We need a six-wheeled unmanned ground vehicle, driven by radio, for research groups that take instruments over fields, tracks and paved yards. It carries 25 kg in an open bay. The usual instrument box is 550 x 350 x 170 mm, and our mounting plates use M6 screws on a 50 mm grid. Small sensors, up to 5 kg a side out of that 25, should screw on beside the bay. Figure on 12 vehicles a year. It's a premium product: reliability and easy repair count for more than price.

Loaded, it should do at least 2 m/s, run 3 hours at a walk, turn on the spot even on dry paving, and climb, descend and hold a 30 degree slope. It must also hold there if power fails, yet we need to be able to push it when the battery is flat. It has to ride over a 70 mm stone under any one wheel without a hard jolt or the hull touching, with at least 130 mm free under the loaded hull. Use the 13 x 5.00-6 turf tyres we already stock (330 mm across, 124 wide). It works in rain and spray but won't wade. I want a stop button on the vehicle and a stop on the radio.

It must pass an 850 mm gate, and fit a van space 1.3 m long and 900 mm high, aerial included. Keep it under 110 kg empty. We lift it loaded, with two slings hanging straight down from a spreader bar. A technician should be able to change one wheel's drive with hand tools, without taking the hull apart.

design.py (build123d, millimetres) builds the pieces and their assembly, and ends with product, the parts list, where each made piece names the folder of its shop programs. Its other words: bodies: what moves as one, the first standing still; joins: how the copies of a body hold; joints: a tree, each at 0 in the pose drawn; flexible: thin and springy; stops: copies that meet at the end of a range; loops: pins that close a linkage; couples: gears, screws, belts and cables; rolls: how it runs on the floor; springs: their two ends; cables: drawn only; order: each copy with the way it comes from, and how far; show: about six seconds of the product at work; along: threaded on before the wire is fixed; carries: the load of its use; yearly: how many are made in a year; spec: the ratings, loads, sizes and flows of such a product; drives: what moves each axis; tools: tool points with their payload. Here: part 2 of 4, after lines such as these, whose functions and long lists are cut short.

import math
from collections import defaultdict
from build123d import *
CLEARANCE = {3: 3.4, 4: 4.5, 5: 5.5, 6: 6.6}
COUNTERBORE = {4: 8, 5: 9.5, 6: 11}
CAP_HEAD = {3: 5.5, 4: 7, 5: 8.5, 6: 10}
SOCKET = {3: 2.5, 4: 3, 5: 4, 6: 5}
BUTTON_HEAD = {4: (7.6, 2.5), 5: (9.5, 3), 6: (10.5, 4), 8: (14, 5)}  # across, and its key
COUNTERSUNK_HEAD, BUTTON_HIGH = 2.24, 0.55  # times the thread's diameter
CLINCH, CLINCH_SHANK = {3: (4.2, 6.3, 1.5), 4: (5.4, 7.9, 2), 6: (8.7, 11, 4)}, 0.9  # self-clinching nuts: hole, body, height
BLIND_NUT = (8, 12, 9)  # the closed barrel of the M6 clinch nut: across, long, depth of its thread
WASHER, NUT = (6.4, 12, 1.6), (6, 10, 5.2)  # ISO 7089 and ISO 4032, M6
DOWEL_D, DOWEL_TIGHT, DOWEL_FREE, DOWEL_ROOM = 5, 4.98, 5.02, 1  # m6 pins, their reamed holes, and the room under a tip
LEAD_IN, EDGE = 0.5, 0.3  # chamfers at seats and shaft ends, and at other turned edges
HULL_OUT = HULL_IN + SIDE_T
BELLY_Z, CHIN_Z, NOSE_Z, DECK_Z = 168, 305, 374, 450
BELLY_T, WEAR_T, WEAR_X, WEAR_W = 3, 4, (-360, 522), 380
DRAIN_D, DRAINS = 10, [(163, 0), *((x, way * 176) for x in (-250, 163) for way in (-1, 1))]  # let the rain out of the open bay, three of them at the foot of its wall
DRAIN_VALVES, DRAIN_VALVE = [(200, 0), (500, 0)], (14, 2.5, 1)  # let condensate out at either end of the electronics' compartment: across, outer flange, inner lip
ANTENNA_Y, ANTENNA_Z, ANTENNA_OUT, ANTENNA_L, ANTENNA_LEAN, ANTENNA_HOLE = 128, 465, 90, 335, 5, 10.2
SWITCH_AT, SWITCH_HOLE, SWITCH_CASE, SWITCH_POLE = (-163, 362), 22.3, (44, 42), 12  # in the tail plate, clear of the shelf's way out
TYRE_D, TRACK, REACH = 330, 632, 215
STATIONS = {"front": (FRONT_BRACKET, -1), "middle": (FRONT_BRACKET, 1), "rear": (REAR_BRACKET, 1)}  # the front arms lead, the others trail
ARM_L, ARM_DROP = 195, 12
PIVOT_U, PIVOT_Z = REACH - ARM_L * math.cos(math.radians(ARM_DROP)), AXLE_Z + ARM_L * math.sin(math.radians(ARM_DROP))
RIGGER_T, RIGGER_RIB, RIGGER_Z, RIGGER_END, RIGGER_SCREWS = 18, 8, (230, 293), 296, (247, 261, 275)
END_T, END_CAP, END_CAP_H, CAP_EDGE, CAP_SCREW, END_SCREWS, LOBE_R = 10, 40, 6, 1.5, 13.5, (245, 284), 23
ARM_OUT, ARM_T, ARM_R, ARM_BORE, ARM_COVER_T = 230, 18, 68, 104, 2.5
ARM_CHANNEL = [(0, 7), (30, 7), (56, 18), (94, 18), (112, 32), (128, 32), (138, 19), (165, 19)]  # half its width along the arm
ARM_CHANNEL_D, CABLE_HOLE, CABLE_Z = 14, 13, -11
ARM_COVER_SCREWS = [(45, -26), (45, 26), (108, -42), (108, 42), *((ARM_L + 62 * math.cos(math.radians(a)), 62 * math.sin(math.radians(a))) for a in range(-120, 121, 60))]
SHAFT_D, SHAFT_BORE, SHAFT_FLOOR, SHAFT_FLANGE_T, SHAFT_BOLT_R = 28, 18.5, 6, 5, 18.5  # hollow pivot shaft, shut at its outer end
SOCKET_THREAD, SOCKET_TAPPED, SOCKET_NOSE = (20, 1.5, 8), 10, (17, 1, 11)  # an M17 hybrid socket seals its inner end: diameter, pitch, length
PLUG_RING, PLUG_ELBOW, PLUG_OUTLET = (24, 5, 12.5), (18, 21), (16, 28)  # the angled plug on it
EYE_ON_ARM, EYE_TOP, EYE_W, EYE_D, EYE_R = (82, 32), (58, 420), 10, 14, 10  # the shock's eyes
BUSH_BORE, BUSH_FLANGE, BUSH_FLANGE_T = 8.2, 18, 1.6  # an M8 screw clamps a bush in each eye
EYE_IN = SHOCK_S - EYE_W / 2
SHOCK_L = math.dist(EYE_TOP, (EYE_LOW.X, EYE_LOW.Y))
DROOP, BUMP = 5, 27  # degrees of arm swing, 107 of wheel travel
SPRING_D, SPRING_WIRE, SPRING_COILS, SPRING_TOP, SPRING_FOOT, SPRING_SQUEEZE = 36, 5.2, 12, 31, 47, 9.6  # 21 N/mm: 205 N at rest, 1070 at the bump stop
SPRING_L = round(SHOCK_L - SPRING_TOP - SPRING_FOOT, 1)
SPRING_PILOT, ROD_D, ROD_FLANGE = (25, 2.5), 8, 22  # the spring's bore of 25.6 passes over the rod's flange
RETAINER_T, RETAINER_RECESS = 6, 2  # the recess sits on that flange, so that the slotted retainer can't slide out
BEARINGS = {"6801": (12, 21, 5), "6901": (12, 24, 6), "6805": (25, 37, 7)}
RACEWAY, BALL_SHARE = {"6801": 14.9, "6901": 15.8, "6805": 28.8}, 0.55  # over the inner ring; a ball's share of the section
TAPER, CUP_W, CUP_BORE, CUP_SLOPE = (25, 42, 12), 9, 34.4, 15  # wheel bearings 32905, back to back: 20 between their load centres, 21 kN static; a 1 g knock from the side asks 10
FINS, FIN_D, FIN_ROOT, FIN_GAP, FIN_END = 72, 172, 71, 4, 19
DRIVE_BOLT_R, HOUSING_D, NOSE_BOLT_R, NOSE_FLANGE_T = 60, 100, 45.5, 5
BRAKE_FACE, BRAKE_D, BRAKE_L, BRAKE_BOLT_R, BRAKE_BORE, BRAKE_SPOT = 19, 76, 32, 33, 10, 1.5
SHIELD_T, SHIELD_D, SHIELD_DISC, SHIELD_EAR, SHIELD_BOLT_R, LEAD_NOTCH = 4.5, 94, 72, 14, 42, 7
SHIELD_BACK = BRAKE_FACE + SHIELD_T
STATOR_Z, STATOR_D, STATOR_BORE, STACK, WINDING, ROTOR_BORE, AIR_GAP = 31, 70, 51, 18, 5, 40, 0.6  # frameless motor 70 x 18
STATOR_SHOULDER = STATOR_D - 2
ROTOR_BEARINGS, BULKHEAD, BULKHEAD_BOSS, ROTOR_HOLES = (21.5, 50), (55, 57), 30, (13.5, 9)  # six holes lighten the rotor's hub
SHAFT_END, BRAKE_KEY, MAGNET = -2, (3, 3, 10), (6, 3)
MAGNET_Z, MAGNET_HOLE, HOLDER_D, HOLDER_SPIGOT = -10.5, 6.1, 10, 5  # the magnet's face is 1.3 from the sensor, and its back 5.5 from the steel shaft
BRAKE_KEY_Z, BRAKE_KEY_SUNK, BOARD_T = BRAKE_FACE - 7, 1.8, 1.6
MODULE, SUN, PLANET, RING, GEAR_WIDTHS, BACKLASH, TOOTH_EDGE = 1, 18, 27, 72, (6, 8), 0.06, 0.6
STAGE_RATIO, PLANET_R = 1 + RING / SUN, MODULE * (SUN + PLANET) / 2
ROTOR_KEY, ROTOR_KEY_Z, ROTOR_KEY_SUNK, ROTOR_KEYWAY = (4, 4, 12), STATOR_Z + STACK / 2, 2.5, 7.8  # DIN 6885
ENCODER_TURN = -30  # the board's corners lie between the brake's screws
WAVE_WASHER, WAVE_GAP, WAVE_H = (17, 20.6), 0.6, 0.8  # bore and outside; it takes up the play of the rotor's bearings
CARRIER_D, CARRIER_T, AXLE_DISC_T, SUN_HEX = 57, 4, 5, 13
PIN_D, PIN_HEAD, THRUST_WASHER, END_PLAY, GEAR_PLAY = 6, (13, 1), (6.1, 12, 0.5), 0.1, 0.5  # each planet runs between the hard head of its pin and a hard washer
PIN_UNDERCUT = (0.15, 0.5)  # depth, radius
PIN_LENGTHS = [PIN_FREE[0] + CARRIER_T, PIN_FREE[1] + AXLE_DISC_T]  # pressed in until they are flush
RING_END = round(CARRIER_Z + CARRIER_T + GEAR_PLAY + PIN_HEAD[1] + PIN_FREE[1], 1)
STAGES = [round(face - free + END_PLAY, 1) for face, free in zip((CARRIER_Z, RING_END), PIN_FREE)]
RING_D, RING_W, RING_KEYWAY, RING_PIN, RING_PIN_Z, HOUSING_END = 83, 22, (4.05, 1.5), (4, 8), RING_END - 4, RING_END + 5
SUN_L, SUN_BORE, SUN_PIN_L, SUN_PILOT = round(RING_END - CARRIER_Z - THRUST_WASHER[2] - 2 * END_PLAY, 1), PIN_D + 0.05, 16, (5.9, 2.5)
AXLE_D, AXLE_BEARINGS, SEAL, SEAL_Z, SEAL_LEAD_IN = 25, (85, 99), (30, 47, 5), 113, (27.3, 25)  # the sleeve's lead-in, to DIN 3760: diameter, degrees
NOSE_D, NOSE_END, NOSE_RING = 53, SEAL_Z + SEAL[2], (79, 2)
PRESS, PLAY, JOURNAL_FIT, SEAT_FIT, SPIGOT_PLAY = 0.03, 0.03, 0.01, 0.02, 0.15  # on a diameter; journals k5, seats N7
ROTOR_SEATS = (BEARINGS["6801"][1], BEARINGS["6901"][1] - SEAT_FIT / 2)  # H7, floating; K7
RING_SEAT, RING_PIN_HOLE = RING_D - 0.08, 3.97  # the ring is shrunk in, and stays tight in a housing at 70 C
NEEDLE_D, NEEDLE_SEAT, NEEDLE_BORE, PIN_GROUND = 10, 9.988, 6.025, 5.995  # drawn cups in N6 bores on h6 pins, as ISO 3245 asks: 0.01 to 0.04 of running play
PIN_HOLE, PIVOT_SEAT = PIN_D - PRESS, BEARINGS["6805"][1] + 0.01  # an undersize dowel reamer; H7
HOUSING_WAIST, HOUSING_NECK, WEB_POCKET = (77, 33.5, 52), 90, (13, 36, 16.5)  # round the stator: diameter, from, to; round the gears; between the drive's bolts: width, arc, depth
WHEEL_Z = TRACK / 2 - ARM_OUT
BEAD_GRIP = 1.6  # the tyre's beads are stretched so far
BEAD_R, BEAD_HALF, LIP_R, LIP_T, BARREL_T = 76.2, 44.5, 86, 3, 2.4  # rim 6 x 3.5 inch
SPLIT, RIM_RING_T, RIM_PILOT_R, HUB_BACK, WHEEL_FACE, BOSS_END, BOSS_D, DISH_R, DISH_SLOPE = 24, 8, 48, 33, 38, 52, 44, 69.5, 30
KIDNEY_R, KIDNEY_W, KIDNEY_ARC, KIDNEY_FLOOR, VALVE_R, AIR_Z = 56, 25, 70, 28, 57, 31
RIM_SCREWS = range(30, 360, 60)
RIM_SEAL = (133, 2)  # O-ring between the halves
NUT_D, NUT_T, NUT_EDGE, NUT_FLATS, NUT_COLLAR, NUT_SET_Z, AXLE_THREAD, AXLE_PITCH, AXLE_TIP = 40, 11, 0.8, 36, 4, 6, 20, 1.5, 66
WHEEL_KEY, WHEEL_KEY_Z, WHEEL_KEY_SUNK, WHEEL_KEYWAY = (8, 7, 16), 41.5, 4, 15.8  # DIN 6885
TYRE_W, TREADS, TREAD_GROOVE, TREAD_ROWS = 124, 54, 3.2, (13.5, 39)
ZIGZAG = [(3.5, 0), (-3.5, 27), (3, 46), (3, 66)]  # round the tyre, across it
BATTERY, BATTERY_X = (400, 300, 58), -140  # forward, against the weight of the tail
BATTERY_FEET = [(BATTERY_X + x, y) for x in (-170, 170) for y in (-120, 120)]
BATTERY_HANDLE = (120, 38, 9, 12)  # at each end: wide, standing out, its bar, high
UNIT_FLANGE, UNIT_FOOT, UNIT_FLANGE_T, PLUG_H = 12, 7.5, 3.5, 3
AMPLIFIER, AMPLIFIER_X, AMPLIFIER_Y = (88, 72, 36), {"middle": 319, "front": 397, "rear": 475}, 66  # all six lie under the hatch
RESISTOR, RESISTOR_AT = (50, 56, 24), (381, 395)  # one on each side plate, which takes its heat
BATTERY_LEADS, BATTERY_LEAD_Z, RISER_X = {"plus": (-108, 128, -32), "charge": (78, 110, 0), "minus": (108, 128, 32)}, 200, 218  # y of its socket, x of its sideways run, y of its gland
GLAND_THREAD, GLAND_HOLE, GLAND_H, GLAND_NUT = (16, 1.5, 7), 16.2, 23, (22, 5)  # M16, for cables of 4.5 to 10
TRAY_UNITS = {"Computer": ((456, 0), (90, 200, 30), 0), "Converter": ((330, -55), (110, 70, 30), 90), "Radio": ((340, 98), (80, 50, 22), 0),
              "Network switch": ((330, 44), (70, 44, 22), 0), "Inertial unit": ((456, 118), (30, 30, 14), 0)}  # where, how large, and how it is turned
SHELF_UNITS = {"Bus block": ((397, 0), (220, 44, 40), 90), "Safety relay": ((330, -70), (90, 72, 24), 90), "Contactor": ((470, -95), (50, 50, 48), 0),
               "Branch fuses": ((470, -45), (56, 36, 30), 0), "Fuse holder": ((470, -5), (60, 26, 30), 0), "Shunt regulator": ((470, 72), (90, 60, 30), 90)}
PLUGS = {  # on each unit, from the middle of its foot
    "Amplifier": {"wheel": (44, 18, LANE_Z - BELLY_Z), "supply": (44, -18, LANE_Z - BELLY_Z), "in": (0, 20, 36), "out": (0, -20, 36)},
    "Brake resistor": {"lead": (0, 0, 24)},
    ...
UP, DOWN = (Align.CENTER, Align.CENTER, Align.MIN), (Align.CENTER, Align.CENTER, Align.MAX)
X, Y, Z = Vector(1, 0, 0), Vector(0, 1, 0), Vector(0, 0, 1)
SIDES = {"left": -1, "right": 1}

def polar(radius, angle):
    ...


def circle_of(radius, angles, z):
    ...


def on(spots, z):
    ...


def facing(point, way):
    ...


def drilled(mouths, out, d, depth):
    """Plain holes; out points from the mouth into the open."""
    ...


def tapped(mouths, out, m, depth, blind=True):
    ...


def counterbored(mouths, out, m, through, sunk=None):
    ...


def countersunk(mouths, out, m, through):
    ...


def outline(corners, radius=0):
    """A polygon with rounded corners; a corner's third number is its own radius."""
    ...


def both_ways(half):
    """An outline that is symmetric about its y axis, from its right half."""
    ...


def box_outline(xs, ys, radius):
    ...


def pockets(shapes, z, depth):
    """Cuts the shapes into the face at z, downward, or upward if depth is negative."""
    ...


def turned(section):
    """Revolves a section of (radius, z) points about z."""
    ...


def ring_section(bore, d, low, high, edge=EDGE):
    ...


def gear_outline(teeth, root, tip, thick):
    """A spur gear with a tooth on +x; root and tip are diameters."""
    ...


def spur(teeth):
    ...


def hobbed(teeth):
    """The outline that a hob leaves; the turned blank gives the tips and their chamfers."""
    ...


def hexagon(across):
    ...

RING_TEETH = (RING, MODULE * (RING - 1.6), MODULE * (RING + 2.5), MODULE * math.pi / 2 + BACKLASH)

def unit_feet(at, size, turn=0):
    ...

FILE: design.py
def arm_outline():
    """A teardrop from the pivot, at the origin, to the wheel."""
    touch = 90 + math.degrees(math.asin((ARM_R - LOBE_R) / ARM_L))
    (x0, y0), (x1, y1) = polar(LOBE_R, touch), polar(ARM_R, touch)
    with BuildSketch() as shape:
        Polygon((x0, -y0), (ARM_L + x1, -y1), (ARM_L + x1, y1), (x0, y0), align=None)
        Circle(LOBE_R)
        with Locations((ARM_L, 0)):
            Circle(ARM_R)
    return shape.sketch


SHAFT_BOLTS, DRIVE_BOLTS = range(45, 360, 90), range(30, 360, 60)


def make_swing_arm_rh():
    """z = 0 is the outer face, which carries the drive."""
    with BuildPart() as arm:
        extrude(arm_outline(), -ARM_T)
        drilled([(ARM_L, 0, 0)], Z, ARM_BORE, ARM_T)
        drilled([(0, 0, 0)], Z, SHAFT_D, ARM_T)
        pockets([outline(ARM_CHANNEL + [(x, -y) for x, y in ARM_CHANNEL[::-1]], 5)], -ARM_T, -ARM_CHANNEL_D)  # the cables' way
        pockets([Pos(*EYE_ON_ARM) * outline(both_ways([(EYE_R + 1, -EYE_R - 1.5, EYE_R), (18, 25, 0)]))], 0, ARM_OUT - EYE_IN)  # room for the shock's eye
        tapped([(*EYE_ON_ARM, EYE_IN - ARM_OUT)], Z, 8, ARM_T, blind=False)
        tapped(circle_of(SHAFT_BOLT_R, SHAFT_BOLTS, 0), Z, 5, 12.5)
        counterbored([(ARM_L + x, y, z) for x, y, z in circle_of(DRIVE_BOLT_R, DRIVE_BOLTS, -ARM_T)], -Z, 6, ARM_T, 8)
        tapped(on(ARM_COVER_SCREWS, -ARM_T), -Z, 3, 7)
    return arm.part


def make_swing_arm_lh():
    return mirror(make_swing_arm_rh(), Plane.XZ)


def make_arm_cover():
    """The film of flange sealant under it, round the shaft and under the drive's flange is left out"""
    with BuildPart() as cover:
        extrude(arm_outline(), ARM_COVER_T)
        with BuildSketch(), Locations((-LOBE_R / 2, 0)):
            SlotCenterToCenter(LOBE_R, SHAFT_D + 0.3)  # open, so that it comes off past the pivot bearing
        extrude(amount=ARM_COVER_T, mode=Mode.SUBTRACT)
        countersunk(on(ARM_COVER_SCREWS, 0), -Z, 3, ARM_COVER_T)
    return cover.part


PIVOT_END = HULL_OUT - BEARINGS["6805"][2] - ARM_OUT
PIVOT_JOURNALS = [(PIVOT_END, HULL_OUT - ARM_OUT), (RIGGER_END - ARM_OUT, RIGGER_END - ARM_OUT + BEARINGS["6805"][2])]
PIVOT_JOURNAL_D = BEARINGS["6805"][0] + JOURNAL_FIT


def pivot_section(stock=0, threaded=SOCKET_THREAD[0]):
    """stock: what is left on the journals for grinding; threaded: the bore under the socket."""
    seat, bore, tube, mouth = PIVOT_JOURNAL_D / 2 + stock, SHAFT_BORE / 2, (SHAFT_D - PLAY) / 2, SOCKET_THREAD[0] / 2
    (end, a), (b, tip) = PIVOT_JOURNALS
    outside = [(seat - LEAD_IN, end), (seat, end + LEAD_IN), (seat, a), (tube - EDGE, a), (tube, a + EDGE), (tube, 0), (LOBE_R, 0), (LOBE_R, SHAFT_FLANGE_T), (tube - 0.5, SHAFT_FLANGE_T), (tube - 0.5, b),
               (seat, b), (seat, tip - LEAD_IN), (seat - LEAD_IN, tip), (0, tip)]
    thread_end = [(threaded / 2, end + SOCKET_TAPPED)] * (threaded > SHAFT_BORE)
    return outside + [(0, tip - SHAFT_FLOOR), (bore, tip - SHAFT_FLOOR), (bore, end + SOCKET_TAPPED), *thread_end, (threaded / 2, end + EDGE + mouth - threaded / 2), (mouth + EDGE, end)]


def make_pivot_shaft():
    with BuildPart() as shaft:
        turned(pivot_section())
        drilled(circle_of(SHAFT_BOLT_R, SHAFT_BOLTS, SHAFT_FLANGE_T), Z, CLEARANCE[5], SHAFT_FLANGE_T)
        drilled([(SHAFT_D / 2, 0, CABLE_Z)], X, CABLE_HOLE, SHAFT_D / 2)
    return shaft.part


def make_coil_spring():
    with BuildPart() as spring:
        Cylinder(SPRING_D / 2, SPRING_L, align=UP)
        Cylinder(SPRING_D / 2 - SPRING_WIRE, SPRING_L, align=UP, mode=Mode.SUBTRACT)
    return spring.part


def shock_length(swing):
    """From eye to eye with the arm raised by swing degrees."""
    eye = (Pos(PIVOT_U, PIVOT_Z) * Rot(0, 0, swing - ARM_DROP) * Pos(*EYE_ON_ARM)).position
    return math.dist(EYE_TOP, (eye.X, eye.Y))


SHOCK_IN, SHOCK_OUT, DAMPER_END, PISTON = SHOCK_L - shock_length(BUMP), shock_length(-DROOP) - SHOCK_L, 104, (76, 82)


def shock_eye(z):
    with Locations(facing((0, 0, z), Y)):
        Cylinder(EYE_R, EYE_W - 0.2)
        Cylinder(EYE_D / 2, EYE_W, mode=Mode.SUBTRACT)


BUSH_END = EYE_W + BUSH_FLANGE_T
BUSH_SECTION = [(BUSH_BORE / 2, 0), (EYE_D / 2 - PLAY - EDGE, 0), (EYE_D / 2 - PLAY, EDGE), (EYE_D / 2 - PLAY, EYE_W), (BUSH_FLANGE / 2, EYE_W), (BUSH_FLANGE / 2, BUSH_END), (BUSH_BORE / 2, BUSH_END)]


def make_eye_bush():
    """Clamped to the arm or the mount, it takes the shock's bending off the screw."""
    with BuildPart() as bush:
        turned(BUSH_SECTION)
    return bush.part


def make_damper_body():
    """The top eye is at the origin; z runs to the lower eye. Its rebound pad, and the threaded collar that sets the spring's preload and levels the hull, are drawn in one with it"""
    floor, pilot, guide = PISTON[1] + SHOCK_OUT, SPRING_PILOT[0] / 2, ROD_D / 2 + 0.05
    with BuildPart() as body:
        turned([(0, 8), (4.5, 8), (4.5, 13), (10, 15), (10, SPRING_TOP - 6), (SPRING_D / 2, SPRING_TOP - 6), (SPRING_D / 2, SPRING_TOP), (pilot, SPRING_TOP), (pilot, SPRING_TOP + 4), (11.5, SPRING_TOP + 5),
                (11.5, DAMPER_END), (guide, DAMPER_END), (guide, floor), (10, floor), (10, SPRING_TOP + 3), (0, SPRING_TOP + 3)])
        shock_eye(0)
    return body.part


def make_damper_rod():
    """Piston, rod, urethane bump pad and lower eye."""
    pad, stem, flange, shoulder = DAMPER_END + SHOCK_IN, ROD_D / 2, ROD_FLANGE / 2, SPRING_TOP + SPRING_L + RETAINER_T - RETAINER_RECESS
    with BuildPart() as rod:
        turned([(0, PISTON[0]), (9.95, PISTON[0]), (9.95, PISTON[1]), (stem, PISTON[1]), (stem, pad), (8, pad), (flange, pad + 5), (flange, pad + 7), (stem, pad + 7), (stem, shoulder), (flange, shoulder),
                (flange, shoulder + 3), (4.5, shoulder + 16), (4.5, SHOCK_L - 8), (0, SHOCK_L - 8)])
        shock_eye(SHOCK_L)
    return rod.part


def make_spring_retainer():
    """The spring stands on z = 0."""
    (pilot, high), recess = SPRING_PILOT, ROD_FLANGE / 2 + 0.1
    with BuildPart() as retainer:
        turned([(0, -high), (pilot / 2 - LEAD_IN, -high), (pilot / 2, LEAD_IN - high), (pilot / 2, 0), (SPRING_D / 2, 0), (SPRING_D / 2, 3), (recess + 2, RETAINER_T), (recess, RETAINER_T),
                (recess, RETAINER_T - RETAINER_RECESS), (0, RETAINER_T - RETAINER_RECESS)])
        pockets([box_outline((-ROD_D / 2 - 0.1, SPRING_D), (-ROD_D / 2 - 0.1, ROD_D / 2 + 0.1), ROD_D / 2)], RETAINER_T, RETAINER_T + high)
    return retainer.part


# ================================================================ hub drive
THIRDS, NOSE_BOLTS = (0, 120, 240), range(30, 360, 60)


def housing_section(hollowed=True):
    """hollowed: with the room for the outboard windings, round the bearing's boss."""
    spigot, tube, cavity, stator, ring = (ARM_BORE - SPIGOT_PLAY) / 2, HOUSING_D / 2, SHIELD_D / 2, STATOR_D / 2 + 0.025, RING_SEAT / 2
    neck, seat, boss, shoulder, (waist, low, high) = HOUSING_NECK / 2, ROTOR_SEATS[1] / 2, ROTOR_BEARINGS[1], ROTOR_BEARINGS[1] + BEARINGS["6901"][2], HOUSING_WAIST
    outside = [(spigot - LEAD_IN, -3), (spigot, LEAD_IN - 3), (spigot, 0), (ARM_R, 0), (FIN_ROOT - 1, 2), (78, 4), (FIN_D / 2, 12), (FIN_D / 2, FIN_END - 1), (FIN_D / 2 - 1, FIN_END),
               (tube + 3, FIN_END), (tube, FIN_END + 3), (tube, low), (waist / 2, low), (waist / 2, high), (neck, high), (neck, HOUSING_END - 12), (tube, HOUSING_END - 12), (tube, HOUSING_END)]
    gears = [(ring + 0.6, HOUSING_END), (ring, HOUSING_END - 1), (ring, BULKHEAD[1]), (seat - 1.5, BULKHEAD[1])]
    hollow = [(BULKHEAD_BOSS / 2, boss), (BULKHEAD_BOSS / 2, BULKHEAD[0]), (STATOR_SHOULDER / 2, BULKHEAD[0])] if hollowed else [(STATOR_SHOULDER / 2, boss)]
    motor = [(seat - 1.5, shoulder), (seat, shoulder), (seat, boss + LEAD_IN), (seat + LEAD_IN, boss), *hollow, (STATOR_SHOULDER / 2, STATOR_Z + STACK), (stator, STATOR_Z + STACK),
             (stator, SHIELD_BACK + 3.5), (stator + 2, SHIELD_BACK), (cavity, SHIELD_BACK), (cavity, BRAKE_FACE - 1), (cavity + 2, BRAKE_FACE - 3), (cavity + 2, -3)]
    return outside + gears + motor


def make_finned_housing():
    with BuildPart() as housing:
        turned(housing_section())
        with BuildSketch(Plane.XY.offset(FIN_END)):
            with PolarLocations(FIN_ROOT + 10, FINS):
                SlotOverall(20, FIN_GAP)
        extrude(amount=-FIN_END, mode=Mode.SUBTRACT)
        wide, arc, deep = WEB_POCKET
        with BuildSketch():
            for bolt in DRIVE_BOLTS:
                SlotArc(CenterArc((0, 0), DRIVE_BOLT_R, bolt + 30 - arc / 2, arc), wide)
        extrude(amount=deep, mode=Mode.SUBTRACT)
        pockets([box_outline((-SHIELD_BOLT_R, -28), (-LEAD_NOTCH, LEAD_NOTCH), 5.5)], SHIELD_BACK, -LEAD_NOTCH)  # lets the motor's leads out
        tapped(circle_of(DRIVE_BOLT_R, DRIVE_BOLTS, 0), -Z, 6, 12)
        tapped(circle_of(SHIELD_BOLT_R, THIRDS, SHIELD_BACK), -Z, 4, 6.5)
        tapped(circle_of(NOSE_BOLT_R, NOSE_BOLTS, HOUSING_END), Z, 4, 8.5)
        drilled([(HOUSING_D / 2, 0, RING_PIN_Z)], X, RING_PIN_HOLE, (HOUSING_D - RING_D) / 2 + 1)
    return housing.part


def shield_section():
    seat, top, rim = ROTOR_SEATS[0] / 2, ROTOR_BEARINGS[0] + BEARINGS["6801"][2], (SHIELD_D - PLAY) / 2
    return [(8, BRAKE_FACE), (rim, BRAKE_FACE), (rim, SHIELD_BACK - LEAD_IN), (rim - LEAD_IN, SHIELD_BACK), (seat + 3, SHIELD_BACK), (seat + 3, top), (seat + LEAD_IN, top), (seat, top - LEAD_IN),
            (seat, ROTOR_BEARINGS[0] - WAVE_GAP), (8, ROTOR_BEARINGS[0] - WAVE_GAP)]


def make_end_shield():
    """Carries the inboard rotor bearing; the brake's disc rubs on its flat face."""
    with BuildPart() as shield:
        turned(shield_section())
        with BuildSketch(Plane.XY.offset(BRAKE_FACE)) as web:
            Circle(SHIELD_DISC / 2)
            with PolarLocations(SHIELD_DISC / 2, 3):
                Rectangle(30, SHIELD_EAR)
            fillet([v for v in web.vertices() if math.hypot(v.X, v.Y) < SHIELD_DISC / 2 + 1], 5)
        extrude(amount=2 * SHIELD_T, mode=Mode.INTERSECT)
        pockets([box_outline((-SHIELD_BOLT_R, -29.5), (-LEAD_NOTCH, LEAD_NOTCH), 5)], SHIELD_BACK, SHIELD_T)  # for the motor's leads
        tapped(circle_of(BRAKE_BOLT_R, THIRDS, BRAKE_FACE), -Z, 4, SHIELD_T, blind=False)
        drilled(circle_of(SHIELD_BOLT_R, THIRDS, BRAKE_FACE), -Z, CLEARANCE[4], SHIELD_T)
    return shield.part


MOTOR_JOURNALS = [(BRAKE_BORE - PLAY, SHAFT_END, ROTOR_BEARINGS[0] - 1), (BEARINGS["6901"][0] + JOURNAL_FIT, ROTOR_BEARINGS[0] - 1, ROTOR_BEARINGS[1] + BEARINGS["6901"][2])]  # diameter, from, to
MOTOR_KEYSEATS = [((BRAKE_BORE / 2, 0, BRAKE_KEY_Z), BRAKE_KEY, BRAKE_KEY_SUNK), ((MOTOR_JOURNALS[1][0] / 2, 0, ROTOR_KEY_Z), ROTOR_KEY, ROTOR_KEY_SUNK)]


FIRST_SUN = (STAGES[0], STAGES[0] + GEAR_WIDTHS[0])


def tip_section(teeth, low, high):
    """The rim of a gear's blank; its chamfers lead the teeth into mesh."""
    tip = spur(teeth)[2] / 2
    return [(tip - TOOTH_EDGE, low), (tip, low + TOOTH_EDGE), (tip, high - TOOTH_EDGE), (tip - TOOTH_EDGE, high)]


def bore_section(bore, size, low, high):
    """A gear's bore, with a lead-in at each end of its finished size."""
    mouth, edge = size / 2 + EDGE, EDGE + (size - bore) / 2
    return [(mouth, high), (bore / 2, high - edge), (bore / 2, low + edge), (mouth, low)]


def motor_shaft_section(stock=0):
    """stock: what is left on the journals for grinding. The pilot beyond the sun carries a thrust washer."""
    thin, journal = (d / 2 + stock for d, _, _ in MOTOR_JOURNALS)
    (_, step, shoulder), neck, (low, high), pilot = MOTOR_JOURNALS[1], 7.4, FIRST_SUN, SUN_PILOT[0] / 2
    return [(0, SHAFT_END), (thin - LEAD_IN, SHAFT_END), (thin, SHAFT_END + LEAD_IN), (thin, step), (journal - LEAD_IN, step), (journal, step + LEAD_IN), (journal, shoulder), (neck, shoulder),
            (neck, low), *tip_section(SUN, low, high), (pilot, high), (pilot, high + SUN_PILOT[1] - LEAD_IN), (pilot - LEAD_IN, high + SUN_PILOT[1]), (0, high + SUN_PILOT[1])]


def hob(teeth, low, high):
    with BuildSketch(Plane.XY.offset(low)) as gaps:
        Circle(spur(teeth)[2] / 2 + 1)
        add(hobbed(teeth), mode=Mode.SUBTRACT)
    extrude(gaps.sketch, high - low, mode=Mode.SUBTRACT)


def make_motor_shaft():
    """The first sun is cut on its end."""
    with BuildPart() as shaft:
        turned(motor_shaft_section())
        hob(SUN, *FIRST_SUN)
        for middle, (wide, _, long), depth in MOTOR_KEYSEATS:
            with BuildSketch(Plane(middle, Z, X)):
                SlotOverall(long, wide)
            extrude(amount=-depth, mode=Mode.SUBTRACT)
        drilled([(0, 0, SHAFT_END)], -Z, MAGNET_HOLE, HOLDER_SPIGOT)
        with Locations((0, 0, SHAFT_END + HOLDER_SPIGOT)):
            Cone(MAGNET_HOLE / 2, 0, 1.1, align=UP, mode=Mode.SUBTRACT)  # the drill's point
        with Locations((0, 0, SHAFT_END)):
            Cone(MAGNET[0] / 2 + EDGE, 0, MAGNET[0] / 2 + EDGE, align=UP, mode=Mode.SUBTRACT)  # seat of the tailstock's centre
    return shaft.part


HOLDER_SECTION = [(0, MAGNET_Z), (HOLDER_D / 2 - EDGE, MAGNET_Z), (HOLDER_D / 2, MAGNET_Z + EDGE), (HOLDER_D / 2, SHAFT_END), (MAGNET[0] / 2, SHAFT_END), (MAGNET[0] / 2, SHAFT_END + HOLDER_SPIGOT - 1),
                  (MAGNET[0] / 2 - LEAD_IN, SHAFT_END + HOLDER_SPIGOT - LEAD_IN), (0, SHAFT_END + HOLDER_SPIGOT - LEAD_IN)]


def make_magnet_holder():
    """Aluminium, so that no steel short-circuits the magnet's poles."""
    with BuildPart() as holder:
        turned(HOLDER_SECTION)
        drilled([(0, 0, MAGNET_Z)], -Z, MAGNET_HOLE, MAGNET[1])
    return holder.part


ROTOR_HUB_BORE, ROTOR_SHOULDER = BEARINGS["6901"][0] - 0.02, STATOR_Z - 2


def rotor_hub_section():
    bore, seat, land = ROTOR_HUB_BORE / 2, (ROTOR_BORE - PLAY) / 2, 7.3  # the lands meet the inner rings only
    low, back, end = ROTOR_BEARINGS[0] + BEARINGS["6801"][2], ROTOR_SHOULDER - 1, ROTOR_BEARINGS[1] - 1
    return [(bore, low), (land, low), (land, back), (seat + 1.5, back), (seat + 1.5, ROTOR_SHOULDER), (seat, ROTOR_SHOULDER), (seat, end - LEAD_IN), (seat - LEAD_IN, end),
            (land, end), (land, ROTOR_BEARINGS[1]), (bore + EDGE, ROTOR_BEARINGS[1]), (bore, ROTOR_BEARINGS[1] - EDGE)]


def make_rotor_hub():
    with BuildPart() as hub:
        turned(rotor_hub_section())
        Box(ROTOR_KEYWAY, ROTOR_KEY[0], ROTOR_BEARINGS[1], align=(Align.MIN, Align.CENTER, Align.MIN), mode=Mode.SUBTRACT)
        drilled(circle_of(ROTOR_HOLES[0], range(30, 360, 60), ROTOR_BEARINGS[1]), Z, ROTOR_HOLES[1], ROTOR_BEARINGS[1])
    return hub.part


def make_ring_gear():
    """A stock internal gear; its keyway rides over the housing's pin, which clocks it and takes its torque."""
    with BuildPart() as ring:
        turned(ring_section(RING_TEETH[1] - 2, RING_D, 0, RING_W, LEAD_IN))
        extrude(gear_outline(*RING_TEETH), RING_W, mode=Mode.SUBTRACT)
        with Locations((RING_D / 2, 0, 0)):
            Box(2 * RING_KEYWAY[1], RING_KEYWAY[0], RING_W, align=UP, mode=Mode.SUBTRACT)
    return ring.part


def planet_section(stage, bore=NEEDLE_SEAT):
    return tip_section(PLANET, 0, GEAR_WIDTHS[stage]) + bore_section(bore, NEEDLE_SEAT, 0, GEAR_WIDTHS[stage])


def make_planet(stage):
    with BuildPart() as planet:
        turned(planet_section(stage))
        hob(PLANET, 0, GEAR_WIDTHS[stage])
    return planet.part


def planet_pin_section(stage, stock=0):
    """z = 0 is under the head, where a round undercut lets the grinding wheel run out."""
    shank, head, tip, (deep, r) = PIN_GROUND / 2 + stock, PIN_HEAD[0] / 2, PIN_LENGTHS[stage], PIN_UNDERCUT
    neck = [(shank, 0)] if stock else [(shank - deep, 0, r), (shank - deep, 1.2 * r), (shank, 1.8 * r)]
    return [(0, -PIN_HEAD[1]), (head, -PIN_HEAD[1]), (head, -EDGE), (head - EDGE, 0), *neck, (shank, tip - LEAD_IN), (shank - EDGE - stock, tip), (0, tip)]


def make_planet_pin(stage):
    with BuildPart() as pin:
        turned(planet_pin_section(stage))
    return pin.part


def second_sun_section(bore=SUN_BORE):
    stub = SUN_HEX / 2 + 0.9
    return [(stub - 1.2, 0), (stub, 1.2), (stub, CARRIER_T), *tip_section(SUN, CARRIER_T, SUN_L), *bore_section(bore, SUN_BORE, 0, SUN_L)]


def make_second_sun():
    """Its hexagon is pressed into the first carrier; it runs on a pin in the axle's end, between two thrust washers."""
    with BuildPart() as sun:
        turned(second_sun_section())
        hob(SUN, CARRIER_T, SUN_L)
        with BuildSketch():
            Circle(SUN_HEX)
            add(hexagon(SUN_HEX + PRESS), mode=Mode.SUBTRACT)
        extrude(amount=CARRIER_T, mode=Mode.SUBTRACT)
    return sun.part


def make_planet_carrier():
    with BuildPart() as carrier:
        Cylinder(CARRIER_D / 2, CARRIER_T, align=UP)
        extrude(hexagon(SUN_HEX), CARRIER_T, mode=Mode.SUBTRACT)
        drilled(circle_of(PLANET_R, THIRDS, CARRIER_T), Z, PIN_HOLE, CARRIER_T)
    return carrier.part


SPACER_Z, SLEEVE_Z = (z + TAPER[2] for z in AXLE_BEARINGS)


def axle_section(stock=0):
    journal, seat, thread, disc = (AXLE_D + JOURNAL_FIT) / 2 + stock, (AXLE_D - PLAY) / 2, AXLE_THREAD / 2, RING_END + AXLE_DISC_T
    end, tip = WHEEL_Z + BOSS_END - 1, WHEEL_Z + AXLE_TIP
    return [(0, RING_END), (CARRIER_D / 2, RING_END), (CARRIER_D / 2, disc), (15.5, disc), (15.5, AXLE_BEARINGS[0]), (journal, AXLE_BEARINGS[0]), (journal, SLEEVE_Z - 1), (seat, SLEEVE_Z), (seat, end - LEAD_IN),
            (seat - LEAD_IN, end), (thread - 1.2, end), (thread - 1.2, end + 3), (thread, end + 3), (thread, tip - 1.2), (thread - 1.2, tip), (0, tip)]


def make_axle():
    """One piece with the second planet carrier."""
    with BuildPart() as axle:
        turned(axle_section())
        drilled(circle_of(PLANET_R, THIRDS, RING_END), -Z, PIN_HOLE, AXLE_DISC_T)
        drilled([(0, 0, RING_END)], -Z, PIN_HOLE, SUN_PIN_L / 2 + DOWEL_ROOM)
        with BuildSketch(Plane((AXLE_D / 2, 0, WHEEL_Z + WHEEL_KEY_Z), Z, X)):
            SlotOverall(WHEEL_KEY[2], WHEEL_KEY[0])
        extrude(amount=-WHEEL_KEY_SUNK, mode=Mode.SUBTRACT)
    return axle.part


NOSE_GROOVE = RING_SEAT - 1.6 * NOSE_RING[1]


def nose_section():
    spigot, flange, tube, groove = (RING_SEAT - PLAY) / 2, HOUSING_END + NOSE_FLANGE_T, NOSE_D / 2, NOSE_GROOVE / 2
    seal, seat, rib, floor = (SEAL[1] - SEAT_FIT) / 2, (TAPER[1] - SEAT_FIT) / 2, CUP_BORE / 2 + 0.6, AXLE_BEARINGS[0] + 0.5
    outside = [(spigot - 0.4, RING_END), (spigot, RING_END + 0.4), (spigot, RING_END + 1.3), (groove, RING_END + 1.3), (groove, RING_END + 4), (spigot, RING_END + 4), (spigot, HOUSING_END),
               (HOUSING_D / 2, HOUSING_END), (HOUSING_D / 2, flange), (tube + 8, flange), (tube, flange + 8), (tube, NOSE_END)]
    inside = [(seal + LEAD_IN, NOSE_END), (seal, NOSE_END - 1), (seal, SEAL_Z), (seat + LEAD_IN, SEAL_Z), (seat, SEAL_Z - LEAD_IN), (seat, AXLE_BEARINGS[1]), (rib, AXLE_BEARINGS[1]), (rib, SPACER_Z), (seat, SPACER_Z),
              (seat, floor + LEAD_IN), (seat + LEAD_IN, floor), (CARRIER_D / 2 + 2, floor), (CARRIER_D / 2 + 2, RING_END)]
    return outside + inside

def make_bearing_nose():
    with BuildPart() as nose:
        turned(nose_section())
        drilled(circle_of(NOSE_BOLT_R, NOSE_BOLTS, HOUSING_END + NOSE_FLANGE_T), Z, CLEARANCE[4], NOSE_FLANGE_T)
    return nose.part


SPACER, SPACER_L = (AXLE_D + 0.1, 29.5), AXLE_BEARINGS[1] - SPACER_Z


def spacer_section(stock=0):
    return ring_section(*SPACER, 0, SPACER_L + stock)


def make_bearing_spacer():
    """Ground to suit its pair of bearings, so that the wheel nut leaves them 0.02 of preload."""
    with BuildPart() as spacer:
        turned(spacer_section())
    return spacer.part


def sleeve_section(stock=0):
    bore, lip, long, (small, angle) = AXLE_D / 2 - stock, SEAL[0] / 2 + stock, WHEEL_Z + HUB_BACK - SLEEVE_Z, SEAL_LEAD_IN
    return [(bore, 0), (small / 2, 0), (lip, round((lip - small / 2) / math.tan(math.radians(angle)), 2)), (lip, long), (bore, long)]


def make_seal_sleeve():
    """Goes in after the seal, cone first, and opens its lips."""
    with BuildPart() as sleeve:
        turned(sleeve_section())
    return sleeve.part


ENCODER_OUTLINE = [(*polar(BRAKE_BOLT_R + 12, a), 6) for a in THIRDS]


def make_encoder_board():
    with BuildPart() as board:
        extrude(outline(ENCODER_OUTLINE), BOARD_T)
        drilled(circle_of(BRAKE_BOLT_R, THIRDS, BOARD_T), Z, 4.3, BOARD_T)
    return board.part


# ================================================================ wheel
def lip(way):
    return [(BEAD_R, way * BEAD_HALF), (LIP_R - 1, way * BEAD_HALF), (LIP_R, way * (BEAD_HALF + 1)), (LIP_R, way * (BEAD_HALF + LIP_T - 1)), (LIP_R - 1, way * (BEAD_HALF + LIP_T))]


def outer_rim_section(dished=True):
    bore, boss, pilot, top = AXLE_D / 2, BOSS_D / 2, RIM_PILOT_R - SPIGOT_PLAY / 2, BEAD_HALF + LIP_T
    dish = [(DISH_R + (top - WHEEL_FACE) * math.tan(math.radians(DISH_SLOPE)), top), (DISH_R, WHEEL_FACE), (boss, WHEEL_FACE)] if dished else [(boss, top)]
    return [(bore + LEAD_IN, HUB_BACK), (40, HUB_BACK), (40, SPLIT - 3), (pilot - LEAD_IN, SPLIT - 3), (pilot, SPLIT - 3 + LEAD_IN), (pilot, SPLIT), (BEAD_R - 1, SPLIT), (BEAD_R, SPLIT + 1),
            *lip(1), *dish, (boss, BOSS_END - 1), (boss - 1, BOSS_END), (bore, BOSS_END), (bore, HUB_BACK + LEAD_IN)]


def make_outer_rim():
    """The dished half, with three spokes and the centre boss; the valve stands in the spoke on +x."""
    with BuildPart() as rim:
        turned(outer_rim_section())
        with BuildSketch(Plane.XY.offset(WHEEL_FACE)):
            for spoke in THIRDS:
                SlotArc(CenterArc((0, 0), KIDNEY_R, spoke + 60 - KIDNEY_ARC / 2, KIDNEY_ARC), KIDNEY_W)
        extrude(amount=KIDNEY_FLOOR - WHEEL_FACE, mode=Mode.SUBTRACT)
        drilled(circle_of(KIDNEY_R, RIM_SCREWS, KIDNEY_FLOOR), Z, CLEARANCE[6], KIDNEY_FLOOR - SPLIT)
        tapped([(VALVE_R, 0, WHEEL_FACE)], Z, 6, 7.5)
        drilled([(BEAD_R, 0, AIR_Z)], X, 3, BEAD_R - VALVE_R)  # lets the air into the tyre
        with Locations((0, 0, HUB_BACK)):
            Box(WHEEL_KEYWAY, WHEEL_KEY[0], BOSS_END - HUB_BACK, align=(Align.MIN, Align.CENTER, Align.MIN), mode=Mode.SUBTRACT)
    return rim.part


def inner_rim_section():
    inside, back = BEAD_R - BARREL_T, SPLIT - RIM_RING_T
    return [(RIM_PILOT_R, back), (inside - 2, back), (inside, back - 2), (inside, 0.5 - BEAD_HALF), (inside + LIP_T + 0.5, -BEAD_HALF - LIP_T), *lip(-1)[::-1], (BEAD_R, SPLIT - 1), (BEAD_R - 1, SPLIT),
            (RIM_PILOT_R + LEAD_IN, SPLIT), (RIM_PILOT_R, SPLIT - LEAD_IN)]


RIM_GROOVE = (sum(RIM_SEAL) / 2, 1.35 * RIM_SEAL[1], 0.8 * RIM_SEAL[1])  # radius, width, depth


def make_inner_rim():
    radius, wide, deep = RIM_GROOVE
    with BuildPart() as rim:
        turned(inner_rim_section())
        with BuildSketch(Plane.XY.offset(SPLIT)):
            Circle(radius + wide / 2)
            Circle(radius - wide / 2, mode=Mode.SUBTRACT)
        extrude(amount=-deep, mode=Mode.SUBTRACT)
        tapped(circle_of(KIDNEY_R, RIM_SCREWS, SPLIT), Z, 6, RIM_RING_T, blind=False)
    return rim.part


NUT_SECTION = ring_section(AXLE_THREAD, NUT_D, 0, NUT_T, NUT_EDGE)


def make_wheel_nut():
    """A slim locknut: 9 of fine thread strip at over four times its 15 kN of preload."""
    with BuildPart() as nut:
        turned(NUT_SECTION)
        pockets([box_outline((-NUT_D, NUT_D), (way * NUT_FLATS / 2, way * NUT_D), 0) for way in (-1, 1)], NUT_T, NUT_T - NUT_COLLAR)
        tapped([(NUT_D / 2, 0, NUT_SET_Z)], X, 4, NUT_D / 2 - 1, blind=False)
    return nut.part


def tyre_section(sunk=0):
    """The inflated outline; sunk gives the floor of the tread's grooves."""
    crown, half, bead = TYRE_D / 2 - sunk, TYRE_W / 2 - sunk, BEAD_R - BEAD_GRIP
    with BuildSketch(Plane.XZ) as section:
        with BuildLine():
            ThreePointArc((crown - 9, 12 - half), (crown, 0), (crown - 9, half - 12))
            for way in (-1, 1):
                ThreePointArc((crown - 9, way * (half - 12)), (crown - 12, way * (half - 7.2)), (crown - 16, way * (half - 4.8)))
                Polyline(*[(r, way * w) for r, w in ((crown - 16, half - 4.8), (140, half - 2), (139, half - 0.6), (137, half - 0.4), (136, half - 1.2), (127, half - 0.4), (126.5, half), (125, half), (124.5, half - 0.4))])
                ThreePointArc((124.5, way * (half - 0.4)), (106, way * (half - 3.4)), (LIP_R + 3, way * (BEAD_HALF + 5)))
                Polyline(*[(r, way * w) for r, w in ((LIP_R + 3, BEAD_HALF + 5), (LIP_R + 0.6, BEAD_HALF + 4), (LIP_R + 0.2, BEAD_HALF), (bead, BEAD_HALF))])
            Line((bead, -BEAD_HALF), (bead, BEAD_HALF))
        make_face()
    return section.sketch


def make_tyre():
    """A turf tyre: five rows of blocks, parted by zigzag grooves."""
    crown = TYRE_D / 2
    zigzag = [(t, -w) for t, w in ZIGZAG[:0:-1]] + ZIGZAG
    with BuildPart() as groove:
        with BuildSketch(Plane.YZ.offset(141)):
            Polygon(*[(t + TREAD_GROOVE / 2, w) for t, w in zigzag], *[(t - TREAD_GROOVE / 2, w) for t, w in zigzag[::-1]], align=None)
        extrude(amount=30)
        revolve(Rot(0, 0, -10) * tyre_section(4), Axis.Z, 20, mode=Mode.SUBTRACT)
    with BuildPart() as tyre:
        revolve(tyre_section(), Axis.Z)
        with BuildSketch(Plane.XZ):
            add(outline([(BEAD_R - 2, -35, 0), (LIP_R + 2, -38, 0), (112, -58, 30), (148, -55, 14), (crown - 8, 0, 150), (148, 55, 14), (112, 58, 30), (LIP_R + 2, 38, 0), (BEAD_R - 2, 35, 0)]))
            for w in TREAD_ROWS:
                with Locations(*[(crown - 9 * (w / 50) ** 2, way * w) for way in (-1, 1)]):
                    Rectangle(9.6, 2.4)
        revolve(axis=Axis.Z, mode=Mode.SUBTRACT)
        with Locations(Rot(0, 0, 180 / TREADS)), PolarLocations(0, TREADS):
            add(groove.part, mode=Mode.SUBTRACT)
    return tyre.part


def make_valve():
    with BuildPart() as valve:
        turned([(0, -6), (3, -6), (3, 0), (3.8, 0), (3.8, 15), (4.6, 15), (4.6, 22), (3.6, 24), (0, 24)])
        with BuildSketch():
            RegularPolygon(5, 6, major_radius=False)
        extrude(amount=4)
        drilled([(0, 0, -6)], -Z, 2.5, 16)
    return valve.part


# ================================================================ bought parts
def socket(z, across, depth):
    return extrude(Pos(0, 0, z) * hexagon(across), -depth, mode=Mode.PRIVATE)


def shank(m, length):
    return [(0, -length), (0.4 * m, -length), (m / 2, 0.1 * m - length)]


def make_cap_screw(m, length):
    head = CAP_HEAD[m] / 2
    with BuildPart() as screw:
        turned([*shank(m, length), (m / 2, 0), (head, 0), (head, 0.9 * m), (head - 0.1 * m, m), (0, m)])
        add(socket(m, SOCKET[m], 0.55 * m), mode=Mode.SUBTRACT)
    return screw.part


def make_button_screw(m, length):
    head, high = BUTTON_HEAD[m][0] / 2, BUTTON_HIGH * m
    with BuildPart() as screw:
        turned([*shank(m, length), (m / 2, 0), (head, 0), (head, 0.15 * high), (0.75 * head, 0.7 * high), (0.42 * head, high), (0, high)])
        add(socket(high, BUTTON_HEAD[m][1], 0.75 * high), mode=Mode.SUBTRACT)
    return screw.part


def make_countersunk_screw(m, length):
    head = COUNTERSUNK_HEAD * m / 2
    with BuildPart() as screw:
        turned([*shank(m, length), (m / 2, m / 2 - head), (head, 0), (0, 0)])
        add(socket(0, 0.62 * m, 0.44 * m), mode=Mode.SUBTRACT)
    return screw.part


def make_clinch_nut(m):
    hole, d, high = CLINCH[m]
    with BuildPart() as nut:
        Cylinder(d / 2, high, align=UP)
        Cylinder(hole / 2, CLINCH_SHANK, align=DOWN)
        drilled([(0, 0, high)], Z, m, high + CLINCH_SHANK)
    return nut.part


def make_blind_nut():
    (hole, d, high), (barrel, long, deep) = CLINCH[6], BLIND_NUT
    with BuildPart() as nut:
        turned([(3, -CLINCH_SHANK), (hole / 2, -CLINCH_SHANK), (hole / 2, 0), (d / 2, 0), (d / 2, high), (barrel / 2, high), (barrel / 2, long), (0, long), (0, deep + 1.5), (3, deep)])
    return nut.part


def make_washer(bore, d, thick):
    with BuildPart() as washer:
        Cylinder(d / 2, thick, align=UP)
        drilled([(0, 0, thick)], Z, bore, thick)
    return washer.part


def make_drain_valve():
    """Snaps into the belly plate, whose underside is z = 0; its slit flap lets water out and none in."""
    (d, flange, lip), neck = DRAIN_VALVE, DRAIN_D / 2
    with BuildPart() as valve:
        turned([(0, -flange), (d / 2 - 1, -flange), (d / 2, 1 - flange), (d / 2, 0), (neck, 0), (neck, BELLY_T), (neck + 0.8, BELLY_T), (neck, BELLY_T + lip), (neck - 1.5, BELLY_T + lip), (neck - 1.5, 1 - flange), (0, 1 - flange)])
        Box(DRAIN_D - 4, 0.2, flange, align=DOWN, mode=Mode.SUBTRACT)
    return valve.part


def make_gland():
    """Body, seal and dome nut, as tightened on the cable; its sealing ring lies on z = 0."""
    d, _, long = GLAND_THREAD
    with BuildPart() as gland:
        turned([(5, -long), (d / 2, -long), (d / 2, 0), (9.4, 0), (9.4, 1), (d / 2, 1), (d / 2, 14), (9.1, 14), (9.1, 17), (6.2, GLAND_H), (5, GLAND_H)])
        for low, high in ((1, 5.5), (6.5, 14.5)):
            with BuildSketch(Plane.XY.offset(low)):
                add(hexagon(19))
                Circle(5, mode=Mode.SUBTRACT)
            extrude(amount=high - low)
    return gland.part


def make_pivot_socket():
    """Its hexagon and O-ring seat on the shaft's end, at z = 0; the leads' crimp contacts click in from behind."""
    (d, _, long), (nose, _, tip) = SOCKET_THREAD, SOCKET_NOSE
    with BuildPart() as socket_:
        extrude(hexagon(22), 3.5)
        turned([(0, -long), (d / 2 - 0.8, -long), (d / 2, 0.8 - long), (d / 2, 0), (nose / 2, 3.5), (nose / 2, tip - LEAD_IN), (nose / 2 - LEAD_IN, tip), (0, tip)])
    return socket_.part


def make_wheel_plug():
    """Keyed, with a coupling ring; its elbow can be turned, and the cable leaves along x."""
    (ring, low, high), (elbow, middle), (outlet, long), (nose, _, tip) = PLUG_RING, PLUG_ELBOW, PLUG_OUTLET, SOCKET_NOSE
    with BuildPart() as plug_:
        turned([(nose / 2, low), (ring / 2, low), (ring / 2, high), (elbow / 2, high), (elbow / 2, middle + elbow / 2 - 2), (elbow / 2 - 2, middle + elbow / 2), (0, middle + elbow / 2), (0, tip), (nose / 2, tip)])
        with Locations(facing((0, 0, middle), X)):
            Cylinder(outlet / 2, long, align=UP)
    return plug_.part


def make_set_screw():
    with BuildPart() as screw:
        turned([*shank(4, 10), (2, 0), (0, 0)])
        add(socket(0, 2, 3.9), mode=Mode.SUBTRACT)
    return screw.part


def make_pin(d, length):
    with BuildPart() as pin:
        Cylinder(d / 2, length, align=UP)
        chamfer(pin.edges().filter_by(GeomType.CIRCLE), 0.1 * d)
    return pin.part


def make_key(wide, high, long):
    with BuildPart() as key:
        with BuildSketch():
            SlotOverall(long, wide)
        extrude(amount=high)
    return key.part


def ball_track(name, grown=0):
    """The ring that the balls sweep."""
    bore, d, wide = BEARINGS[name]
    ball = BALL_SHARE * (d - bore) / 2
    with BuildPart() as track, Locations((0, 0, wide / 2)):
        Torus(RACEWAY[name] / 2 + 0.3 * ball, ball / 2 + grown)
    return track.part


def make_inner_ring(name):
    with BuildPart() as ring:
        turned(ring_section(BEARINGS[name][0], RACEWAY[name], 0, BEARINGS[name][2]))
        add(ball_track(name, 0.02), mode=Mode.SUBTRACT)
    return ring.part


def make_outer_ring(name):
    """With the balls and seals."""
    with BuildPart() as ring:
        turned(ring_section(RACEWAY[name] + 0.2, BEARINGS[name][1], 0, BEARINGS[name][2]))
        add(ball_track(name))
    return ring.part


def cup_radius(z):
    return CUP_BORE / 2 + z * math.tan(math.radians(CUP_SLOPE))


def make_taper_cup():
    """Its thick end lies on z = 0."""
    with BuildPart() as cup:
        turned([(cup_radius(0), 0), (TAPER[1] / 2 - EDGE, 0), (TAPER[1] / 2, EDGE), (TAPER[1] / 2, CUP_W), (cup_radius(CUP_W), CUP_W)])
    return cup.part


def make_taper_cone():
    """With its rollers and cage."""
    bore, wide = TAPER[0] / 2, TAPER[2]
    with BuildPart() as cone:
        turned([(bore, EDGE), (bore + EDGE, 0), (15, 0), (15, 1), (cup_radius(1) - 0.05, 1), (cup_radius(10) - 0.05, 10), (16, wide - 1), (16, wide), (bore + EDGE, wide), (bore, wide - EDGE)])
    return cone.part


def make_needle_bearing(stage):
    with BuildPart() as bearing:
        turned(ring_section(NEEDLE_BORE, NEEDLE_D, 0, GEAR_WIDTHS[stage]))
    return bearing.part


def make_o_ring(bore, cord):
    with BuildPart() as ring:
        Torus((bore + cord) / 2, cord / 2)
    return ring.part


def make_shaft_seal():
    """The open side, at z = 0, faces the grease."""
    shaft, bore, wide = SEAL[0] / 2, SEAL[1] / 2, SEAL[2]
    with BuildPart() as seal:
        turned([(bore - 0.6, 0), (bore, 0.7), (bore, wide), (shaft + 1.5, wide), (shaft, wide - 0.3), (shaft, wide - 0.8), (shaft + 1.4, wide - 1.8), (shaft, 1.6), (shaft + 1.6, 0.4), (shaft + 2.6, 0.4),
                (shaft + 2.4, wide - 1.6), (bore - 2, wide - 1.6), (bore - 2, 0)])
    return seal.part


def make_motor_stator():
    """Stack, end windings and, on the inboard end, the Hall sensors' board."""
    bore, rim = STATOR_BORE / 2, STATOR_D / 2
    with BuildPart() as stator:
        turned([(bore, 0), (bore + 1.3, 0), (bore + 1.3, -WINDING), (rim - 3, -WINDING), (rim - 2, 1 - WINDING), (rim - 2, 0), (rim, 0), (rim, STACK), (rim - 2, STACK), (rim - 2, STACK + WINDING - 1),
                (rim - 3, STACK + WINDING), (bore + 1.3, STACK + WINDING), (bore + 1.3, STACK), (bore, STACK)])
        with Locations((0, 0, STACK / 2)), PolarLocations(bore, 18):
            Box(2.4, 1.2, STACK, mode=Mode.SUBTRACT)
        with BuildSketch(Plane.XY.offset(-WINDING)):
            SlotArc(CenterArc((0, 0), bore + 4, 30, 60), 4)
        extrude(amount=-1.5)
    return stator.part


def make_motor_rotor():
    outer = STATOR_BORE / 2 - AIR_GAP
    with BuildPart() as rotor, Locations((0, 0, STACK / 2)):
        Cylinder(outer, STACK + 4)
        Cylinder(ROTOR_BORE / 2, STACK + 4, mode=Mode.SUBTRACT)
        with PolarLocations(outer, 20):
            Box(5, 0.5, STACK + 4, mode=Mode.SUBTRACT)
    return rotor.part


ENCODER_SCREWS = [a + ENCODER_TURN for a in THIRDS]


def make_brake_body():
    """Coil body, armature and three sleeves; the mounting face is z = 0, and the body lies below."""
    with BuildPart() as body:
        turned([(9.5, -5.55), (BRAKE_D / 2 - 0.5, -5.55), (BRAKE_D / 2 - 0.5, -9.65), (BRAKE_D / 2, -9.65), (BRAKE_D / 2, 0.8 - BRAKE_L), (BRAKE_D / 2 - 0.8, -BRAKE_L), (24, -BRAKE_L), (24, 0.8 - BRAKE_L), (9.5, 0.8 - BRAKE_L)])
        with PolarLocations(BRAKE_BOLT_R, 3):
            Cylinder(3.5, 6, align=DOWN)
        drilled(circle_of(BRAKE_BOLT_R, THIRDS, 0), Z, 4.3, BRAKE_L)
        drilled(circle_of(BRAKE_BOLT_R, THIRDS, -BRAKE_L), -Z, COUNTERBORE[4], BRAKE_SPOT)
        drilled(circle_of(BRAKE_BOLT_R, ENCODER_SCREWS, -BRAKE_L), -Z, 4, 8)
    return body.part


def make_brake_disc():
    with BuildPart() as disc:
        turned([(BRAKE_BORE / 2, 0), (28.5, 0), (28.5, -5.5), (9, -5.5), (9, -14), (BRAKE_BORE / 2, -14)])
        Box(BRAKE_BORE / 2 + 1.4, BRAKE_KEY[0], 14, align=(Align.MIN, Align.CENTER, Align.MAX), mode=Mode.SUBTRACT)
    return disc.part


def make_magnet():
    with BuildPart() as magnet:
        Cylinder(MAGNET[0] / 2, MAGNET[1], align=UP)
    return magnet.part


def make_standoff(m, length, stud=0):
    with BuildPart() as post:
        with BuildSketch():
            RegularPolygon(CAP_HEAD[m] / 2, 6, major_radius=False, rotation=30)
        extrude(amount=length)
        drilled([(0, 0, length)], Z, m, min(length - 2, 10))
        if stud:
            Cylinder(m / 2, stud, align=DOWN)
        else:
            drilled([(0, 0, 0)], -Z, m, 10)
    return post.part


def plug_way(size, plug):
    return Z if plug[2] == size[2] else X * math.copysign(1, plug[0]) if abs(plug[0]) == size[0] / 2 else Y * math.copysign(1, plug[1])


UNIT_SIZES = {"Amplifier": AMPLIFIER, "Brake resistor": RESISTOR, **{name: size for name, (_, size, _) in {**TRAY_UNITS, **SHELF_UNITS}.items()}}


def make_unit(name):
    """A cased unit with two mounting flanges and its plugs."""
    long, wide, high = size = UNIT_SIZES[name]
    with BuildPart() as unit:
        extrude(box_outline((-long / 2, long / 2), (-wide / 2, wide / 2), 3), high)
        extrude(box_outline((-long / 2 - UNIT_FLANGE, long / 2 + UNIT_FLANGE), (3 - wide / 2, wide / 2 - 3), 3), UNIT_FLANGE_T)
        drilled(on(unit_feet((0, 0), size), UNIT_FLANGE_T), Z, CLEARANCE[4], UNIT_FLANGE_T)
        for key, plug in PLUGS[name].items():
            with Locations(facing(plug, plug_way(size, plug))):
                Cylinder(8 if key == "wheel" else 5.5, PLUG_H, align=UP)
    return unit.part


def make_battery():
    (long, wide, high), (span, reach, bar, thick) = BATTERY, BATTERY_HANDLE
    with BuildPart() as battery:
        extrude(box_outline((-long / 2, long / 2), (-wide / 2, wide / 2), 8), high)
        ends = long / 2 + reach
        extrude(Pos(0, 0, high) * (box_outline((-ends, ends), (-span / 2, span / 2), 14) - box_outline((bar - ends, ends - bar), (bar - span / 2, span / 2 - bar), 5)), -thick)
        drilled([(x - BATTERY_X, y, 0) for x, y in BATTERY_FEET], -Z, 4, 12)
        with Locations(*[facing((long / 2, y, BATTERY_LEAD_Z - BELLY_Z), X) for y, *_ in BATTERY_LEADS.values()]):
            Cylinder(9, PLUG_H, align=UP)
    return battery.part


def make_nut():
    d, across, high = NUT
    with BuildPart() as nut:
        extrude(hexagon(across), high)
        with BuildSketch(Plane.XZ):
            add(outline(ring_section(d, 1.16 * across, 0, high, 0.7)[1:5] + [(d / 2, high), (d / 2, 0)]))
        revolve(axis=Axis.Z, mode=Mode.INTERSECT)
    return nut.part


def make_panel_nut(d, across, high):
    with BuildPart() as nut:
        with BuildSketch():
            RegularPolygon(across / 2, 6, major_radius=False)
            Circle(d / 2, mode=Mode.SUBTRACT)
        extrude(amount=high)
    return nut.part


def make_stop_body():
    """22 mm emergency stop: its collar seats on z = 0."""
    with BuildPart() as body:
        turned([(0, -13), (11, -13), (11, 0), (14.8, 0), (14.8, 9), (17, 11), (17, 15), (9.15, 15), (9.15, 2), (0, 2)])
    return body.part


def make_stop_head():
    with BuildPart() as head:
        turned([(0, 7), (9, 7), (9, 20), (18, 20), (20, 34), (20, 37, 2), (14, 39), (0, 39)])
        with Locations((0, 0, 39)), PolarLocations(21, 8):
            Cylinder(2.5, 14, align=DOWN, mode=Mode.SUBTRACT)  # grip for the twist that releases it
    return head.part


def make_stop_contacts():
    with BuildPart() as contacts:
        with Locations((0, 0, -13)):
            Box(29.5, 29.5, 6, align=DOWN)
            Box(20, 38, 34, align=DOWN)
    return contacts.part


def make_reset_button():
    with BuildPart() as button:
        turned([(0, -26), (7, -26), (7, -15), (8, -15), (8, 0), (11, 0), (11, 6), (8, 7), (8, 9), (0, 9)])
    return button.part


def make_antenna():
    """A whip on a swivelling elbow; z runs out of the cover's wall, y is up."""
    with BuildPart() as antenna:
        turned([(0, -12), (5, -12), (5, 0), (9, 0), (9, 20), (11, 22), (11, 52), (8.5, 54), (8.5, ANTENNA_OUT + 4), (5, ANTENNA_OUT + 9), (0, ANTENNA_OUT + 9)])
        with Locations(facing((0, 0, ANTENNA_OUT), Y)):
            Cone(3.2, 2.6, ANTENNA_L * 0.55, align=UP)
            Cylinder(1.9, ANTENNA_L, align=UP)
    return antenna.part


def make_main_switch():
    """A battery isolator: its case lies behind the panel, which begins at z = 0, and its key stands outside."""
    half, deep = SWITCH_CASE[0] / 2, SWITCH_CASE[1]
    with BuildPart() as switch:
        extrude(box_outline((-half, half), (-half, half), 6), -deep)
        Cylinder(11, 12, align=UP)
        Box(6, 20, 30, align=UP)
        with Locations((0, -SWITCH_POLE, -deep), (0, SWITCH_POLE, -deep)):
            Cylinder(6, PLUG_H, align=DOWN)
    return switch.part


def make_tail_socket():
    with BuildPart() as inlet:
        turned([(0, -20), (7, -20), (7, -12), (9.5, -12), (9.5, 0), (13, 0), (13, 3), (12, 3), (12, 14), (10, 16), (0, 16)])
    return inlet.part


# ================================================================ where each copy sits, in the order of assembly
PLACES, BODIES, JOINS, ORDER = defaultdict(list), defaultdict(list, hull=[]), [], []
JOINTS, LOOPS, COUPLES, STOPS, SPRINGS, DRIVES, WHEELS, CABLES = ([] for _ in range(8))
WORLD = Location()
ACROSS = Location(Plane.YZ)  # for plates that stand across the hull: x across, y up, z to the tail
ALONG = Location(Plane.XZ)  # for plates that stand along it: y up, z to the left


def point(frame, *at):
    return (frame * Pos(*at)).position


def heading(frame, way):
    return point(frame, way) - frame.position


def numbers(vector):
    return [round(v, 4) for v in vector]


def put(piece, places, body="hull"):
    names = []
    for place in places if isinstance(places, list) else [places]:
        PLACES[piece].append(place)
        names.append(f"{piece}-{len(PLACES[piece])}")
    BODIES[body] += names
    return names


def step(steps, names, way=None, travel=150):
    steps.append({"put": names, **({"from": numbers(way), "travel": travel} if way else {})})
    return names


def fit(steps, piece, places, way=None, body="hull", travel=150):
    return step(steps, put(piece, places, body), way, travel)


def screw(steps, piece, frame, mouths, out, sunk=0, body="hull"):
    return fit(steps, piece, [frame * facing(Vector(p) - out * sunk, out) for p in mouths], heading(frame, out), body, 60)


def group(name):
    ORDER.append({"group": name, "steps": []})
    return ORDER[-1]["steps"]


def join(some, others, how):
    JOINS.extend([a, b, how] for a, b in zip(some, others * len(some) if len(others) == 1 else others))


def bearing(steps, name, place, way, inner_body, outer_body):
    return step(steps, put(f"Bearing {name} inner ring", place, inner_body) + put(f"Bearing {name} outer ring", place, outer_body), way)


def hinge(name, on_body, moves, frame, at, **more):
    JOINTS.append({"name": name, "type": "hinge", "on": on_body, "moves": moves, "at": numbers(point(frame, *at)), "axis": numbers(heading(frame, Z)), **more})


def cable(d, finish, corners, body="hull", start=None, free=0):
    """Straight runs joined by bends of three diameters. It may start on another body, and then hangs free past so many ends of bends."""
    corners, radius = [Vector(c) for c in corners], 3.1 * d
    ways = [(b - a).normalized() for a, b in zip(corners, corners[1:])]
    through = []
    for corner, a, b in zip(corners[1:], ways, ways[1:]):
        run = radius * math.tan(math.radians(a.get_angle(b) / 2))
        through += [[body, numbers(corner + way * reach), numbers(way)] for way, reach in ((a, -run), (b, run))]
    CABLES.append({"d": d, "finish": finish, "through": [[start or body, numbers(corners[0]), numbers(ways[0])], *through[free:], [body, numbers(corners[-1]), numbers(ways[-1])]]})


def side_frame(side, x=0):
    """x along the hull, y up, z out from the hull's middle."""
    return Location(Plane((x, 0, 0), X * -SIDES[side], Y * SIDES[side]))


def corner_frame(side, station):
    """The frame of a wheel's bracket, and the way along its x in which the arm points."""
    back, way = STATIONS[station]
    return side_frame(side, back), way * -SIDES[side]


HANDS = {1: "RH", -1: "LH"}
